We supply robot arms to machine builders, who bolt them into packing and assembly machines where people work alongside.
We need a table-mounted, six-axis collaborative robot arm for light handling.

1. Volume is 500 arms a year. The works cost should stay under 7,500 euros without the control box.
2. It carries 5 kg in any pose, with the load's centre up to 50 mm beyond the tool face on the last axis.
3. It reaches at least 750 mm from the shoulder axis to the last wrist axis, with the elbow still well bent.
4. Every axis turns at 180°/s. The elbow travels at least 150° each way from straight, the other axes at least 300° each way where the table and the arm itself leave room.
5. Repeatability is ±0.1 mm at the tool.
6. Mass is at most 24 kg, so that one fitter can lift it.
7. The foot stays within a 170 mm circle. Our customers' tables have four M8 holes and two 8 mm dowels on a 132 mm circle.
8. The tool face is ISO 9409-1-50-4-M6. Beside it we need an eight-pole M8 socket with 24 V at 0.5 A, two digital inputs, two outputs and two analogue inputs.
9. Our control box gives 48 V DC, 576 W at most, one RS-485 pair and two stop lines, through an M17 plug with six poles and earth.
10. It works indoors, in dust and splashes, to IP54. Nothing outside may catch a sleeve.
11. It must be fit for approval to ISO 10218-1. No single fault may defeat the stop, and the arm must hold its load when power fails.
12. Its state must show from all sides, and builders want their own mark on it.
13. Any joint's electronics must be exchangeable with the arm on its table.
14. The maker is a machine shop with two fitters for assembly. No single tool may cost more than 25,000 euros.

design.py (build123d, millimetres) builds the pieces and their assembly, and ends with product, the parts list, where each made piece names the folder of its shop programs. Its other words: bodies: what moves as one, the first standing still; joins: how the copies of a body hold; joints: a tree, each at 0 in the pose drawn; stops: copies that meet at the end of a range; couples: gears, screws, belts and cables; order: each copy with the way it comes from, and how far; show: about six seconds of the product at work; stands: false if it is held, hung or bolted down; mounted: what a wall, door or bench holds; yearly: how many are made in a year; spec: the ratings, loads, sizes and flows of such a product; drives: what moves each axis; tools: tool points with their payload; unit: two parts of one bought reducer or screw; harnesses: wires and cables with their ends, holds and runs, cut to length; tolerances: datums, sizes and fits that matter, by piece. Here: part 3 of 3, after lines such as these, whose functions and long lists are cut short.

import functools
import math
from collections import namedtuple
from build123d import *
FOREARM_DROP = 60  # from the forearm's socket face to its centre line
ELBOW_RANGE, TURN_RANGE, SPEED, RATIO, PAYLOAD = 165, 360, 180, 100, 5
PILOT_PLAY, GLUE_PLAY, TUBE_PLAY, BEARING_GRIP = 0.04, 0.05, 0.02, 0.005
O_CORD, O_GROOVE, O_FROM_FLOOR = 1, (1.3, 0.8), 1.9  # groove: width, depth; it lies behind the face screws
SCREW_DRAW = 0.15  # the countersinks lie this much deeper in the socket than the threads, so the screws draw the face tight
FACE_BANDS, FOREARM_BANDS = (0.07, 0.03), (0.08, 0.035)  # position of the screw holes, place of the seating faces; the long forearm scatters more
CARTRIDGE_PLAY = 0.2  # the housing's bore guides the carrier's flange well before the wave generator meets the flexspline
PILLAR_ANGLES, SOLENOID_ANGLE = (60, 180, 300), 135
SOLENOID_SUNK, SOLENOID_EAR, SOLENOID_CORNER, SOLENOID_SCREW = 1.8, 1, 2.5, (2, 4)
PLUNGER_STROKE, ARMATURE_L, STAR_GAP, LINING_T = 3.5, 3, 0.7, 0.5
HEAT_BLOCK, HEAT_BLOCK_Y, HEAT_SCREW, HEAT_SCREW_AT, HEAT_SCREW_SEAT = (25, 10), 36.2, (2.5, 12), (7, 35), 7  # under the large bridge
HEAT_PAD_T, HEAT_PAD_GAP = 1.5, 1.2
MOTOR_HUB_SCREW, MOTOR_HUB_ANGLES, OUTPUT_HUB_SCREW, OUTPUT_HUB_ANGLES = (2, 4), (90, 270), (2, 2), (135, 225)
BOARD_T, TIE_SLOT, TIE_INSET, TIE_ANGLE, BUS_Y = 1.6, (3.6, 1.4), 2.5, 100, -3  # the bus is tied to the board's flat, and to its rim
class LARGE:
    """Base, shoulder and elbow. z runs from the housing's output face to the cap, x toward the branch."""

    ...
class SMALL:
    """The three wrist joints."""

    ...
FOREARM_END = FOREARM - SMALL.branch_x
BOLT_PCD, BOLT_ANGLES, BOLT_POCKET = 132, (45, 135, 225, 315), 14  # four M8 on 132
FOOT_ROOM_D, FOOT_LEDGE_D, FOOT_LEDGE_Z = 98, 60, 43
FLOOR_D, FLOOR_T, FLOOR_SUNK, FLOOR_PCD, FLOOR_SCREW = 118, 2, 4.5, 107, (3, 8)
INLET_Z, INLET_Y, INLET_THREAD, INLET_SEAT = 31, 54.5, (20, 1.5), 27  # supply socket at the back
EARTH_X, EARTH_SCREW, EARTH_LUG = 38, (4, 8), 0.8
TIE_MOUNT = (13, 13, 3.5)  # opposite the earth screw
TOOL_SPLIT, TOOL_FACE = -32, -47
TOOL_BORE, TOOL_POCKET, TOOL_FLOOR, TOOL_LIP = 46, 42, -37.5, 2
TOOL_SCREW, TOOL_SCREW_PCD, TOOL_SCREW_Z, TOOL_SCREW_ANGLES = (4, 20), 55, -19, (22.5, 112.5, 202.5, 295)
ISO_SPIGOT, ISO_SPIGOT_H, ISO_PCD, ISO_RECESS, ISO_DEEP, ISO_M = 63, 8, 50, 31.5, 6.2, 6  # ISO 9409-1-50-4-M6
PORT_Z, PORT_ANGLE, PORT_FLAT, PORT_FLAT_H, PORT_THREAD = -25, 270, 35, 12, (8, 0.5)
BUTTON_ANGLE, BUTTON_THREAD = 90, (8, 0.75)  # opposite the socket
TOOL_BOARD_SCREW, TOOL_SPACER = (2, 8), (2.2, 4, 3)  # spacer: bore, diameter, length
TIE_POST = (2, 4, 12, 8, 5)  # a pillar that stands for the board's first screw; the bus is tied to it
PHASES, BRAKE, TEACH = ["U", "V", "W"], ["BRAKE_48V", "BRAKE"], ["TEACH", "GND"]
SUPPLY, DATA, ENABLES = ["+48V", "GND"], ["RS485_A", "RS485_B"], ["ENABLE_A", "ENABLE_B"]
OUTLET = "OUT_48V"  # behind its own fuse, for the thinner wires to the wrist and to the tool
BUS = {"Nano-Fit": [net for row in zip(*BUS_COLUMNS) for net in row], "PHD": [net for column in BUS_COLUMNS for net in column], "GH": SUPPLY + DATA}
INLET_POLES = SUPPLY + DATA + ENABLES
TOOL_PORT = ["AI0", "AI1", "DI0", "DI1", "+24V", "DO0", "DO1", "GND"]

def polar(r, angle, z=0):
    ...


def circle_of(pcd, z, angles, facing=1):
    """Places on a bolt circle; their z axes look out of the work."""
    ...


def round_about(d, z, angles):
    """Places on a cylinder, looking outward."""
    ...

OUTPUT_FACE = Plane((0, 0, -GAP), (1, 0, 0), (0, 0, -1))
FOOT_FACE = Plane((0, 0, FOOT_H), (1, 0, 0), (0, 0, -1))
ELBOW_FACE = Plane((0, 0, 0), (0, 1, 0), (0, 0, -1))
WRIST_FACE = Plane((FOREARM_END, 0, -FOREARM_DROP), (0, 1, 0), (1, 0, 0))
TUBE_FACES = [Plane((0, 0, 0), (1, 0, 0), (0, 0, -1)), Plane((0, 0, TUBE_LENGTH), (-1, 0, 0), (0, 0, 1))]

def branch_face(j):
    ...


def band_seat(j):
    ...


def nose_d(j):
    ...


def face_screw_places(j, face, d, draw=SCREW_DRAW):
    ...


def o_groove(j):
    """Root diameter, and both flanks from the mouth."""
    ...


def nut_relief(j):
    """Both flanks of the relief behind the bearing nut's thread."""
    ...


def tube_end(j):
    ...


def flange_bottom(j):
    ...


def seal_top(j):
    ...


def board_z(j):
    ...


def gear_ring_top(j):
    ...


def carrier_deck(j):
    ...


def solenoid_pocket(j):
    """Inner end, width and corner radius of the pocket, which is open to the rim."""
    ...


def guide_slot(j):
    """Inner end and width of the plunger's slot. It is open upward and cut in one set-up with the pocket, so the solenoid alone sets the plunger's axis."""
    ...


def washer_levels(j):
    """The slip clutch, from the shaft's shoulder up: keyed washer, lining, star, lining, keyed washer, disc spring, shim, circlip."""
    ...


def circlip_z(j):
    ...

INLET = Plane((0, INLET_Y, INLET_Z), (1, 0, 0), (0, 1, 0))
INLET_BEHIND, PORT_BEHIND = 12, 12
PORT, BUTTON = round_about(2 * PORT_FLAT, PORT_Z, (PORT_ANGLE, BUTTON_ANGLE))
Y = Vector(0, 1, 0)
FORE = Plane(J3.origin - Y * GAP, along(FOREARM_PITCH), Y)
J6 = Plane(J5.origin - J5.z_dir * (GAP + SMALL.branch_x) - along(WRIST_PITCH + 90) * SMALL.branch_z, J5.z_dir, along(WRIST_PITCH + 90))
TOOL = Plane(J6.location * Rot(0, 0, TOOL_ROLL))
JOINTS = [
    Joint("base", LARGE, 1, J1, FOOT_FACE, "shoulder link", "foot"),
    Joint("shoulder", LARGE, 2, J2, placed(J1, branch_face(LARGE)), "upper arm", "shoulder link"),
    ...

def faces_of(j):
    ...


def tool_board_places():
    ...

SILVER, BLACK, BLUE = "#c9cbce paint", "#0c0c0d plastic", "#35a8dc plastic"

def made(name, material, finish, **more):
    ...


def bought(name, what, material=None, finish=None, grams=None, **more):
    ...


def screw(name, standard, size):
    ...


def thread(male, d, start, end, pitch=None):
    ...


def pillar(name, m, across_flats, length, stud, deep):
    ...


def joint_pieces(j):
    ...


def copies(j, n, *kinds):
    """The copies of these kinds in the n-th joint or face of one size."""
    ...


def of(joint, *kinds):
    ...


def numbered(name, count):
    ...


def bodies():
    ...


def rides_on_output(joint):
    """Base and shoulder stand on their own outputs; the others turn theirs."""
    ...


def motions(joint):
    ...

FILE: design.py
def joint_joins(joint):
    pairs = [
        ("side strip", "housing", "glue"), ("cover gasket", "housing", "glue"), ("lid gasket", "cover", "glue"),
        ("lid", "cover", "snap"), ("light ring", "lid", "glue"), ("badge", "light ring", "glue"),
        ("lip seal", "bearing nut", "press"), ("cable tube", "output flange", "glue"), ("grommet", "output flange", "press"), ("face pin", "output flange", "press"),
        ("stator", "motor carrier", "glue"), ("rotor", "rotor shaft", "glue"), ("motor encoder ring", "motor encoder hub", "glue"),
        ("flexspline dowel", "output flange", "press"), ("output encoder ring", "output encoder hub", "glue"), ("tube bush", "cable tube", "press"),
        ("V-ring", "cable tube", "press"),  # it grips by its stretch
        ("rotor bearing inner", "rotor shaft", "press"), ("encoder read head", "drive board", "solder"),
        ("gear ring dowel", "gear ring", "press"), ("thermal pad", "heat block", "glue"),
    ]
    return [[copy, *of(joint, other), how] for kind, other, how in pairs for copy in of(joint, kind)]


def seat(d, z, size, frame=Plane.XY, **more):
    return {"at": frame.from_local_coords((-d / 2, 0, z)), "size": size, "ra": 0.8, **more}


def level(d, z, place, frame=Plane.XY):
    return {"at": frame.from_local_coords((-d / 2, 0, z)), "place": place}


def face_screw_positions(j, face, d, draw, zone):
    return [{"at": p.position, "position": zone} for p in face_screw_places(j, face, d, draw)]


def socket_seats(j, face, bands=FACE_BANDS):
    """An output flange seats on the floor, a link on the mouth; the drill jig rests on the same faces."""
    zone, place = bands
    return [
        seat(j.spigot_d, 2, "H7", face), seat(nose_d(j), j.socket_deep - 1, "H8", face),
        level(band_seat(j) - 2, 0, place, face), level(j.pin_pcd, j.socket_deep, place, face), *face_screw_positions(j, face, j.spigot_d + 1, 0, zone),
    ]


def spigot_seats(j, face, bands=FACE_BANDS):
    zone, place = bands
    seating = level(j.pin_pcd, j.socket_deep, place, face) if face is OUTPUT_FACE else level(band_seat(j) - 2, 0, place, face)
    return [
        seat(j.spigot_d - PILOT_PLAY, 2, "js7", face), seat(o_groove(j)[0], j.socket_deep - O_FROM_FLOOR, "h9", face), seat(nose_d(j) - PILOT_PLAY, o_groove(j)[2] + 0.3, "h8", face),
        seating, *face_screw_positions(j, face, j.spigot_d - 4, SCREW_DRAW, zone),
    ]


def guide_flanks(j):
    """Both sides of the plunger's slot and of the solenoid's pocket."""
    on = Plane(circle_of(0, j.plate_top, [SOLENOID_ANGLE])[0]).from_local_coords
    flanks = (j.solenoid_x - 2, guide_slot(j)[1], 2), (j.solenoid_x + 4, solenoid_pocket(j)[1], -1)
    return [{"at": on((x, side * wide / 2, z)), "place": 0.03} for x, wide, z in flanks for side in (1, -1)]


def joint_seats(j):
    roller, front, rear, true = j.roller_z + j.roller[2] / 2, j.front_z + 2, j.rear_z + 2, {"position": 0.025}
    seats = {
        "housing": [
            seat(j.roller[1], roller, "H7"), level(j.roller[1] + 1.4, nut_relief(j)[1], 0.1), level(j.roller[1] - 2, j.roller_z + j.roller[2], 0.05),
            seat(j.spline_d, j.gear_top - 3, "H7", position=0.035), seat(j.bore_d, carrier_deck(j), "H9"), *socket_seats(j, branch_face(j)),
        ],
        "gear ring": [seat(j.spline_pilot, j.gear_top + 2, "H7"), level(j.carrier_pcd, gear_ring_top(j), 0.03)],
        "output hub": [seat(j.roller[0] - 0.02, roller, "js7"), seat(j.cup_boss, j.cup_z + 0.5, "H7", **true)],
        "output flange": [seat(j.roller[0], j.hub_z + 3, "H7"), seat(tube_end(j), j.hub_z - 3, "H7"), seat(j.seal[0], seal_top(j) - 1, "h9", ra=0.4, position=0.05), *spigot_seats(j, OUTPUT_FACE)],
        "bearing nut": [seat(j.seal[1], seal_top(j) - 1, "H8")],
        "motor carrier": [seat(j.ball[1], front, "H7"), seat(j.spline_pilot - 0.02, gear_ring_top(j) - 1, "js7", **true), seat(j.stator_d, j.stack_z + 3, "H7"), seat(j.bore_d - CARTRIDGE_PLAY, carrier_deck(j) - 1, "js9")],
        "end plate": [seat(j.ball[1], rear, "H7"), seat(j.stator_d - PILOT_PLAY, j.carrier_top - 0.5, "js7"), *guide_flanks(j)],
        "rotor shaft": [
            *(seat(j.ball[0] + BEARING_GRIP, z, "js5") for z in (front, rear)), seat(j.cam_bore - 0.02, j.gear_top - 2, "js7", **true),
            seat(j.rotor_bore - GLUE_PLAY, j.stack_z + 3, "js8"), seat(j.star_bore - PILOT_PLAY, j.star_z, "js8"),
            level(j.star_bore + 1, washer_levels(j)[0], 0.03), level(j.circlip[0] + 0.3, circlip_z(j) + j.circlip[1], 0.03),
        ],
        "cable tube": [seat(tube_end(j) - TUBE_PLAY, z, "js7") for z in (j.hub_z - 3, j.code_z)],
        "motor encoder hub": [seat(j.star_bore, j.code_z - 4, "H7"), seat(j.motor_code[0] - GLUE_PLAY, j.code_z + 0.3, "js8")],
        "output encoder hub": [seat(tube_end(j), j.code_z, "H7"), seat(j.output_code[0] - GLUE_PLAY, j.code_z + 0.3, "js8")],
    }
    return {f"{j.name} {kind}": features for kind, features in seats.items()}


def tolerances():
    """Both sides of every pilot and seat. Hub and flange are screwed together, reamed through for their dowels, and kept as a set.
    So are gear ring and housing, on a mandrel that stands for the circular spline."""
    seats = joint_seats(LARGE) | joint_seats(SMALL) | {
        "Foot": socket_seats(LARGE, FOOT_FACE),
        "Upper arm": [feature for face in TUBE_FACES for feature in spigot_seats(LARGE, face)],
        "Forearm": socket_seats(LARGE, ELBOW_FACE, FOREARM_BANDS) + spigot_seats(SMALL, WRIST_FACE, FOREARM_BANDS),
        "Tool housing": [*socket_seats(SMALL, OUTPUT_FACE), seat(TOOL_BORE, TOOL_SPLIT + 1, "H7")],
        "Tool flange": [seat(ISO_SPIGOT, TOOL_FACE + 3, "h8"), seat(ISO_RECESS, TOOL_FACE + 3, "H7"), seat(TOOL_BORE - PILOT_PLAY, TOOL_SPLIT + 1, "js7", Plane.XY.rotated((0, 0, 45)))],
    }
    pieces = {name: {"general": "ISO 2768-mK", "features": features} for name, features in seats.items()}
    return pieces | {"together": [[f"{j.name} {kind}" for kind in pair] for j in (LARGE, SMALL) for pair in (("output hub", "output flange"), ("gear ring", "housing"))]}


def put(what, way=None, travel=0):
    return {"put": [what] if isinstance(what, str) else what, **({"from": way, "travel": travel} if travel else {})}


def stretch_on(rings):
    return {"put": rings, "in_place": "opened"}  # rubber rings stay closed, and are stretched over their seats


def group(name, *steps):
    return {"group": name, "steps": list(steps)}


def build_joint(joint):
    """One joint on the bench, up to its drive board. The flexspline goes into the seated circular spline in plain view; the wave generator comes last, turning slowly."""
    name, top, low, far = joint.name, joint.frame.z_dir, -joint.frame.z_dir, joint.size.top_z + 10
    front, rear = zip(of(joint, "rotor bearing inner"), of(joint, "rotor bearing outer"))
    under, over = zip(of(joint, "thrust washer"), of(joint, "brake lining"))

    def each(way, *kinds):
        return [put(of(joint, kind), way, far) for kind in kinds if of(joint, kind)]

    def outward(angle):
        return joint.frame.x_dir.rotate(Axis((0, 0, 0), top), angle)

    def encoder(side, angles):
        screws = [put(copy, outward(a), 15) for copy, a in zip(of(joint, f"{side} encoder screw"), angles)]
        return [*each(top, f"{side} encoder hub", f"{side} encoder ring"), *screws]

    return [
        group(f"{name} rotor", put(of(joint, "rotor shaft")), *each(top, "rotor"), put(front, low, far), put(rear, top, far), *each(outward(0), "shaft key")),
        group(
            f"{name} cartridge", put(of(joint, "motor carrier")), *each(top, "stator"), put(f"@{name} rotor", top, far),
            *each(top, "rotor shim", "bearing wave washer", "end plate", "lower pillar"), *each(low, "wave generator", "shaft nut"),
            *[put(copy, top, far) for copy in (*under, *of(joint, "brake star"), *over[::-1])], *each(top, "brake spring", "brake shim", "circlip"),
            put(of(joint, "brake solenoid", "brake plunger"), outward(SOLENOID_ANGLE), far), *each(top, "solenoid screw"), *encoder("motor", MOTOR_HUB_ANGLES),
        ),
        group(f"{name} gear ring", put(of(joint, "gear ring")), *each(low, "gear ring dowel", "circular spline", "spline screw")),
        group(f"{name} output", put(of(joint, "output flange")), *each(top, "flexspline dowel", "cable tube"), *each(low, "grommet", "face pin")),
        group(f"{name} board", put(of(joint, "drive board")), *each(low, "encoder read head")),
        group(
            name, put(of(joint, "housing")), put(of(joint, "output bearing inner", "output bearing outer"), low, far), *each(low, "bearing nut", "lip seal"),
            *each(top, "output hub"), *each(low, "output shim"), put(f"@{name} output", low, far),
            put(f"@{name} gear ring", top, far), *each(top, "flexspline", "clamp ring", "flexspline screw", "V-ring"),
            put(f"@{name} cartridge", top, far), *each(top, "carrier screw"), *encoder("output", OUTPUT_HUB_ANGLES), *each(top, "tube bush", "heat block", "heat block screw", "thermal pad"),
            put(f"@{name} board", top, far), *each(top, "upper pillar"), *each(-joint.frame.x_dir, "side strip"), stretch_on(of(joint, "O-ring")),
        ),
    ]


def dress_spigot(j, n):
    return [put(copies(j, n, "face pin"), faces_of(j)[n - 1].z_dir, 15), stretch_on(copies(j, n, "O-ring"))]


def mate(what, j, n, socket_moves):
    """Slides spigot and socket of the n-th face together, drives its screws, and stretches the band over them."""
    face = faces_of(j)[n - 1]
    screws = [put(copy, Plane(place).z_dir, 15) for copy, place in zip(copies(j, n, "face screw"), face_screw_places(j, face, band_seat(j)))]
    return [put(what, face.z_dir * (1 if socket_moves else -1), 40), *screws, stretch_on(copies(j, n, "sealing band"))]


def close_cap(joint):
    top = joint.frame.z_dir
    return [
        *[put(of(joint, kind), top, 70) for kind in ("cover gasket", "cover", "cover screw", "lid gasket")],
        group(f"{joint.name} lid", put(of(joint, "lid")), put(of(joint, "light ring"), -top, 20), put(of(joint, "badge"), top, 20)),
        put(f"@{joint.name} lid", top, 20),
    ]

def order():
    top, below = J6.z_dir, (0, 0, -1)
    return [
        *[step for joint in JOINTS for step in build_joint(joint)],
        group(
            "tool end", put("Tool flange-1"), put(numbered("Tool board spacer", 3), top, 20), put("Tool board-1", top, 20), put(numbered("Tool board screw", 2), top, 20),
            put("Tool tie post-1", top, 20), put("Tool light ring-1", top, 20), put("Tool housing-1", top, 20), put(numbered("Tool flange screw", 4), top, 40),
            put("Tool socket-1", Plane(TOOL.location * PORT).z_dir, 20), put("Teach button-1", Plane(TOOL.location * BUTTON).z_dir, 20),
        ),
        group("wrist", put("@wrist 1"), *mate("@wrist 2", SMALL, 1, True), *mate("@wrist 3", SMALL, 2, True), *mate("@tool end", SMALL, 3, True)),
        group("turret", put("@base"), *mate("@shoulder", LARGE, 2, False)),
        group("upper arm", put("Upper arm-1"), *dress_spigot(LARGE, 4), *dress_spigot(LARGE, 5)),
        put("Foot-1"), put("Supply socket-1", Y, 40), put(["Earth screw-1", "Tie mount-1"], below, 60),
        *mate("@turret", LARGE, 1, False), *mate("@upper arm", LARGE, 4, False), *mate("@elbow", LARGE, 5, True), *mate("Forearm-1", LARGE, 3, True),
        *dress_spigot(SMALL, 4), *mate("@wrist", SMALL, 4, True),
        *[step for joint in JOINTS for step in close_cap(joint)],
        put("Floor plate-1", below, 20), put(numbered("Floor screw", 4), below, 20),
    ]


# ================================================================ wiring
# Rails:   48 V, 12 A from the control box, which holds this rail's fuse and braking resistor, through the supply socket and the three large boards on 3 x AWG22 a pole.
#          The controller shares this power among the axes, and slows a move that would take more.
#          The wrist hangs on the elbow board's outlet J5, behind 7 A, on 3 x AWG24 and then 3 x AWG26 a pole; its three joints and the tool draw 6.6 A at most.
#          The tool board hangs on the last wrist board's outlet J5, behind 1 A, on AWG26.
#          12 V, and 3.3 V from that, 0.6 A each, on each drive board; 24 V, and 3.3 V from that, 0.6 A each, on the tool board.
# Motors:  each on the bridge of its joint's board, J3, by its own leads. Large: 11.8 A, limited to 19.5 A at the peak, on an MR30 (15 A, 30 A peak).
#          Small: 2.7 A, limited to 6.8 A at the peak, on a Micro-Fit (7 A with AWG20).
# Stop:    the drives slow down; then the control box cuts the rail, and opens two enable lines (48 V, under 10 mA), each by a relay contact of its own.
#          Channel A: the joint's controller stops its pulses and opens the brake's lower switch.
#          Channel B: with no processor in the way, the gate drivers lose their 12 V, which also opens the brake's upper switch.
#          A second processor on each board reads the bus and an output read head, tests the switches, and trips channel B on a wrong place or speed, or on silence.
# Brakes:  each on its board's output J4, behind 0.5 A, by its own leads; 48 V pulls it off, and pulses of half the time then hold it, at a quarter of the heat.
# Encoders: three read heads soldered under each board, on its 3.3 V and SPI.
# Tool socket and teach button: J2 and J3 of the tool board, by their own leads.
# Data:    one twisted RS-485 pair, lay 20, ended on the tool board. Each supply wire is twisted with its return, lay 50, and so are the enable lines.
# Earth:   from the supply socket to a screw in the foot, on a face that is masked in painting.
# Twist:   fine-stranded PTFE wires lie loose in a braid in each joint's tube; a tie on each side keeps the turn off the plugs.
#          Each wire is thin enough to take the whole turn within the tube: 2860 degrees a metre in a large joint, 3890 in a small one.
#          The pairs have no jacket, so the turn only changes their lay: that of the data between 16 and 26.
CONTACT_AMPS = {"Nano-Fit": 5, "PHD": 3, "Micro-Fit row": 7, "MR30": 15, "PH": 2, "GH": 1}
BUS_COLOURS = dict(zip(INLET_POLES, ("red", "black", "yellow", "white", "orange", "violet")))
BUS_RUNS = {  # wire of the supply, wire of the signals, amps, free lengths
    "base": ("AWG22", "AWG26", 12, [68, 280, 65]),
    "shoulder": ("AWG22", "AWG26", 12, [68, 275, 44]),
    "upper arm": ("AWG22", "AWG26", 12, [42, 390, 42]),
    "elbow": ("AWG24", "AWG28", 6.6, [42, 638, 26]),
    "wrist 1": ("AWG26", "AWG28", 4.5, [32, 198, 25]),
    "wrist 2": ("AWG26", "AWG28", 2.4, [32, 198, 25]),
    "wrist 3": ("AWG26", "AWG28", 0.5, [60, 172, 20]),
}
MOTOR_LEADS, BRAKE_LEADS, EARTH_LEAD, PORT_LEADS, BUTTON_LEADS = {LARGE: 85, SMALL: 75}, {LARGE: 45, SMALL: 39}, 60, 22, 22


def within(joint, *points):
    return [joint.frame.from_local_coords(p) for p in points]


def plug(joint, ref, **more):
    kind, _, turn = joint.size.plugs[ref]
    if kind in ("Nano-Fit", "PHD"):
        more["out"] = Plane(joint.frame.location * Rot(0, 0, turn)).y_dir
    return {"board": of(joint, "drive board")[0], "ref": ref, "amps": CONTACT_AMPS[kind], **more}


def strands(nets, size, colours, amps, first=1):
    return [[net, f"a.{pin}", f"b.{pin}", f"{size} {colour} PTFE flex", amps] for pin, (net, colour) in enumerate(zip(nets, colours.split()), first)]


def leads(name, unit, place, pitch, socket, via, wires):
    """The wires that a bought unit comes with; they leave it along the z axis of place."""
    start = {"on": unit, "by": "lead", "at": place.origin, "out": place.z_dir, "row": place.y_dir, "pitch": pitch}
    return {"name": name, "after": unit, "ends": {"a": start, "b": socket}, "runs": [["a", *via, "b"]], "wires": wires}


def joint_leads(joint):
    j, after = joint.size, of(joint, "upper pillar")[-1]
    gap, brake = (j.carrier_d + j.bore_d) / 4, j.plugs["J4"][1]
    winding = Plane(joint.frame.location * round_about(j.winding[0], j.stack_z + j.stack + j.winding[1] / 2, [j.lead_angle])[0])
    coil = Plane(joint.frame.location * circle_of(j.board_d - 4, j.plate_top - SOLENOID_SUNK + j.solenoid[2], [SOLENOID_ANGLE])[0])
    # The motor is plugged in before the board is lowered; the slack lies in a loop between carrier and housing.
    loop = [polar(gap, j.lead_angle + turn, z) for turn, z in ((20, j.stack_z + j.stack), (32, j.plate_top), (15, j.code_z - 4))]
    up = within(joint, *loop, (j.board_flat + 3.5, j.plugs["J3"][1][1], board_z(j)))
    over = within(joint, polar(j.board_d / 2 - 3, SOLENOID_ANGLE, board_z(j) + 5), (brake[0] + 1, brake[1] + 4, board_z(j) + 15))
    return [
        leads(f"{joint.name} motor", *of(joint, "stator"), winding, j.lead_slot / 4, plug(joint, "J3"), [MOTOR_LEADS[j], *up], strands(PHASES, j.motor_wire, "red white black", j.motor_amps)),
        leads(f"{joint.name} brake", *of(joint, "brake solenoid"), coil, 1.5, plug(joint, "J4", after=after), [BRAKE_LEADS[j], *over], strands(BRAKE, "AWG28", "red blue", 0.1)),
    ]


def loom_r(j):
    """The bus lies over the outer edge of the tie's slot."""
    return j.board_d / 2 - TIE_INSET + TIE_SLOT[1] / 2


def rim_tie(joint):
    j = joint.size
    place = Plane(joint.frame.location * circle_of(2 * loom_r(j), board_z(j) + BOARD_T + j.bundle_d / 2 + 0.2, [TIE_ANGLE])[0])
    return {"tie": of(joint, "drive board")[0], "at": place.origin, "along": -place.y_dir}


def down_the_tube(joint):
    """From the tie on the board's rim."""
    j = joint.size
    spiral = [polar(share * loom_r(j), TIE_ANGLE - turn, j.arch_z - under) for share, turn, under in ((0.75, 35, 4), (0.5, 70, 0), (0.2, 95, 1.5))]
    return within(joint, *spiral, (0, 0, board_z(j)), (0, 0, j.gear_top), (0, 0, flange_bottom(j)))


def up_from_the_branch(joint):
    j = joint.size
    return within(joint, (j.branch_x - j.socket_deep - 4, 0, j.branch_z + 2), ((j.carrier_d + j.bore_d) / 4, -BUS_Y, j.plate_top + 2))


def board_tie(joint, way=-1):
    j = joint.size
    return {"tie": of(joint, "drive board")[0], "at": within(joint, (j.board_flat + j.bundle_d / 2 + 0.1, BUS_Y, board_z(j) + BOARD_T / 2))[0], "along": joint.frame.y_dir * way}


def over_the_edge(joint):
    """From the tie on the board's flat to the plug."""
    j = joint.size
    return within(joint, (j.board_flat - 1, j.plugs["J1"][1][1] + 1, board_z(j) + BOARD_T + j.bundle_d))


def bus(name, after, start, end, holds, points, last_points=()):
    """One length of the bus. The two wires of each column of the plug are twisted as a pair; from tie to tie, along the points, the pairs lie loose in a braid."""
    power, signal, amps, (first, between, last) = BUS_RUNS[name]
    nets, wires = BUS[(LARGE if start["board"].startswith(LARGE.name) else SMALL).plugs[start["ref"]][0]], []
    for pin, net in enumerate(nets, 1):
        far = pin if "board" in end else INLET_POLES.index(net) + 1
        size, load = (power, round(amps / nets.count(net), 2)) if net in SUPPLY else (signal, 0.05)
        wires.append([f"{OUTLET}>{net}" if (net, start["ref"]) == (SUPPLY[0], "J5") else net, f"a.{pin}", f"b.{far}", f"{size} {BUS_COLOURS[net]} PTFE flex", load])
    runs = [
        {"via": ["a", first, "tie 1"], "cover": "twisted pairs"},
        {"via": ["tie 1", between, *points, "tie 2"], "cover": "braid over twisted pairs"},
        {"via": ["tie 2", last, *last_points, "b"], "cover": "twisted pairs"},
    ]
    return {"name": f"{name} bus", "after": after, "ends": {"a": start, "b": end}, "holds": dict(zip(("tie 1", "tie 2"), holds)), "runs": runs, "wires": wires}


def harnesses():
    base, shoulder, elbow, first, second, third = JOINTS
    alike = "the lead from the branch is tied to the board, and reaches only J1"
    branch = functools.partial(plug, ref="J1", keyed=alike)

    def tube(joint, ref="J2"):
        """The plugs pass a large joint's tube; in the wrist their housings go on after threading."""
        return plug(joint, ref, keyed=alike, fitted_in_place=joint.size is SMALL)

    rear, earth = INLET.offset(-INLET_BEHIND).origin, Vector(EARTH_X, 0, FOOT_LEDGE_Z)
    inlet = {"on": "Supply socket-1", "by": "solder", "out": -Y, "row": (1, 0, 0), "pitch": 2.6}  # a cup for 1.5 mm2 takes the three wires of a pole, 1 mm2 in all
    mount = {"tie": "Tie mount-1", "at": (-EARTH_X, 0, FOOT_LEDGE_Z - TIE_MOUNT[2] - LARGE.bundle_d / 2), "along": Y}
    beside = Plane(TOOL.location * tool_board_places()[0] * Pos(-TIE_POST[1] / 2 - 1.2, 0, TIE_POST[2] - 4))
    post = {"tie": "Tool tie post-1", "at": beside.origin, "along": -beside.z_dir, "after": "Tool tie post-1"}
    port, button = (Plane(TOOL.location * place * Pos(0, 0, -PORT_BEHIND) * Rot(180, 0, 0)) for place in (PORT, BUTTON))
    return [
        *[harness for joint in JOINTS for harness in joint_leads(joint)],
        bus("base", "@turret", tube(base), {**inlet, "at": rear - (0, 0, 2)}, [rim_tie(base), mount], [*down_the_tube(base), (-20, -16, INLET_Z + 3)]),
        *[
            bus(joint.name, after, tube(joint), branch(to), [rim_tie(joint), board_tie(to)], down_the_tube(joint) + up_from_the_branch(to), over_the_edge(to))
            for joint, to, after in ((shoulder, base, "@shoulder"), (first, second, "@wrist 2"), (second, third, "@wrist 3"))
        ],
        bus("upper arm", "@elbow", branch(shoulder), branch(elbow), [board_tie(shoulder, 1), board_tie(elbow)], up_from_the_branch(shoulder)[::-1] + up_from_the_branch(elbow)),
        bus("elbow", "@wrist", tube(elbow, "J5"), branch(first), [rim_tie(elbow), board_tie(first)],
            down_the_tube(elbow) + [FORE.from_local_coords((x, 0, -FOREARM_DROP)) for x in (50, FOREARM_END - 20)] + up_from_the_branch(first), over_the_edge(first)),
        bus("wrist 3", "@tool end", tube(third, "J5"), {"board": "Tool board-1", "ref": "J1", "after": "Tool board-1"}, [rim_tie(third), post], down_the_tube(third)),
        leads("tool socket", "Tool socket-1", port, 1, {"board": "Tool board-1", "ref": "J2", "fitted_in_place": True}, [PORT_LEADS], strands(TOOL_PORT, "AWG28", "white brown green yellow grey pink blue red", 0.6)),
        leads("teach button", "Teach button-1", button, 2, {"board": "Tool board-1", "ref": "J3"}, [BUTTON_LEADS], strands(TEACH, "AWG28", "white black", 0.01)),
        {
            "name": "earth", "after": "Earth screw-1", "runs": [["a", EARTH_LEAD, "b"]], "wires": [["PE", "a.1", "b.1", "AWG16 green-yellow"]],
            "ends": {"a": {**inlet, "at": rear + (0, 0, 4)}, "b": {"on": "Earth screw-1", "by": f"ring M{EARTH_SCREW[0]}", "at": earth, "out": polar(1, 160), "row": (0, 0, -1)}},
        },
    ]


product = {
    "name": "Six-axis collaborative robot arm, 5 kg",
    "yearly": 500,
    "pieces": {
        **made("Foot", "aluminium 6061-T6", SILVER),
        **made("Floor plate", "aluminium 5052-H32", "aluminium"),
        **made("Upper arm", "aluminium A356", SILVER),
        **made("Forearm", "aluminium A356", SILVER),
        **made("Tool housing", "aluminium 6061-T6", "polished aluminium"),
        **made("Tool flange", "aluminium 6061-T6", "polished aluminium"),
        **made("Tool light ring", "silicone", "#45b4c8 plastic"),
        **made("Tool board", "FR4", "green plastic"),
        **joint_pieces(LARGE),
        **joint_pieces(SMALL),
        **made("Large heat block", "aluminium 6061-T6", "aluminium"),
        **screw("Large heat block screw", "ISO4762", HEAT_SCREW),
        **bought("Large thermal pad", "thermal pad {}x{}x{}, extra soft, insulating, 5 W/mK, adhesive on one side".format(*HEAT_BLOCK, HEAT_PAD_T), "silicone", "#8a93a0 rubber"),
        **screw("Floor screw", "ISO7380", FLOOR_SCREW),
        **screw("Earth screw", "ISO4762", EARTH_SCREW),
        **screw("Tool flange screw", "ISO4762", TOOL_SCREW),
        **screw("Tool board screw", "ISO4762", TOOL_BOARD_SCREW),
        **bought("Tool board spacer", "spacer sleeve {}x{}x{}".format(*TOOL_SPACER), "brass C360", "brass"),
        **pillar("Tool tie post", *TIE_POST),
        **bought("Tie mount", "self-adhesive cable tie mount 13x13", "PA6", "white plastic"),
        **bought("Supply socket", "M17 panel socket, 6 poles and earth, 60 V 14 A", "brass C360", "chrome", 35, threads=[thread(True, INLET_THREAD[0], 0, -INLET_BEHIND, INLET_THREAD[1])]),
        **bought("Tool socket", "M8 panel socket, 8 poles, with leads, 30 V 1.5 A", "brass C360", "chrome", 4, threads=[thread(True, PORT_THREAD[0], 0, -PORT_BEHIND, PORT_THREAD[1])]),
        **bought("Teach button", "sealed push button 8 mm, with leads, 24 V 0.1 A", "brass C360", "black plastic", 4, threads=[thread(True, BUTTON_THREAD[0], 0, -PORT_BEHIND, BUTTON_THREAD[1])]),
    },
    "bodies": bodies(),
    "joins": [
        *[join for joint in JOINTS for join in joint_joins(joint)],
        ["Tie mount-1", "Foot-1", "glue"], ["Large face pin-4", "Upper arm-1", "press"], ["Large face pin-5", "Upper arm-1", "press"], ["Small face pin-4", "Forearm-1", "press"],
    ],
    "joints": [motion for joint in JOINTS for motion in motions(joint)],
    "stops": [{"joint": f"{joint.name} brake", "at": end, "between": of(joint, "brake plunger", "brake solenoid")} for joint in JOINTS for end in (0, PLUNGER_STROKE)],
    "couples": [{"follows": f"{joint.name} rotor", "drive": joint.name, "ratio": RATIO if rides_on_output(joint) else -RATIO, "between": of(joint, "wave generator", "flexspline"), "unit": True} for joint in JOINTS],
    "drives": [{"joint": joint.name, "by": of(joint, "stator", "rotor"), "rated": joint.size.rated, "peak": joint.size.peak, "speed": SPEED, "brake": True} for joint in JOINTS],
    "tools": [{"on": "Tool flange-1", "at": J6.from_local_coords((0, 0, TOOL_FACE)), "payload_kg": PAYLOAD}],
    "tolerances": tolerances(),
    "order": order(),
    "harnesses": harnesses(),
    "show": [
        {"move": {"base": -30, "shoulder": -85, "elbow": 5, "wrist 1": -81, "wrist 3": 45}, "seconds": 1.5},
        {"move": {"shoulder": -62, "elbow": 5, "wrist 1": -58}, "seconds": 0.7},
        {"move": {"base": 100, "wrist 2": 60, "wrist 3": -180}, "seconds": 1.5},
        {"move": {"shoulder": -102, "elbow": 36, "wrist 1": -67, "wrist 2": 0, "wrist 3": -330}, "seconds": 1.2},
        {"move": {joint.name: 0 for joint in JOINTS}, "seconds": 2},
        {"move": {f"{joint.name} brake": PLUNGER_STROKE for joint in JOINTS}, "seconds": 0.2},
    ],
    "stands": False,
    "mounted": ["Foot-1"],  # by four M8 bolts, which belong to the table
    "spec": {"grams": 20000, "volts": 48, "watts": 576, "ip": 54, "mates": [["Tool flange-1", f"PCD {ISO_PCD}"], ["Foot-1", f"PCD {BOLT_PCD}"]]},
}
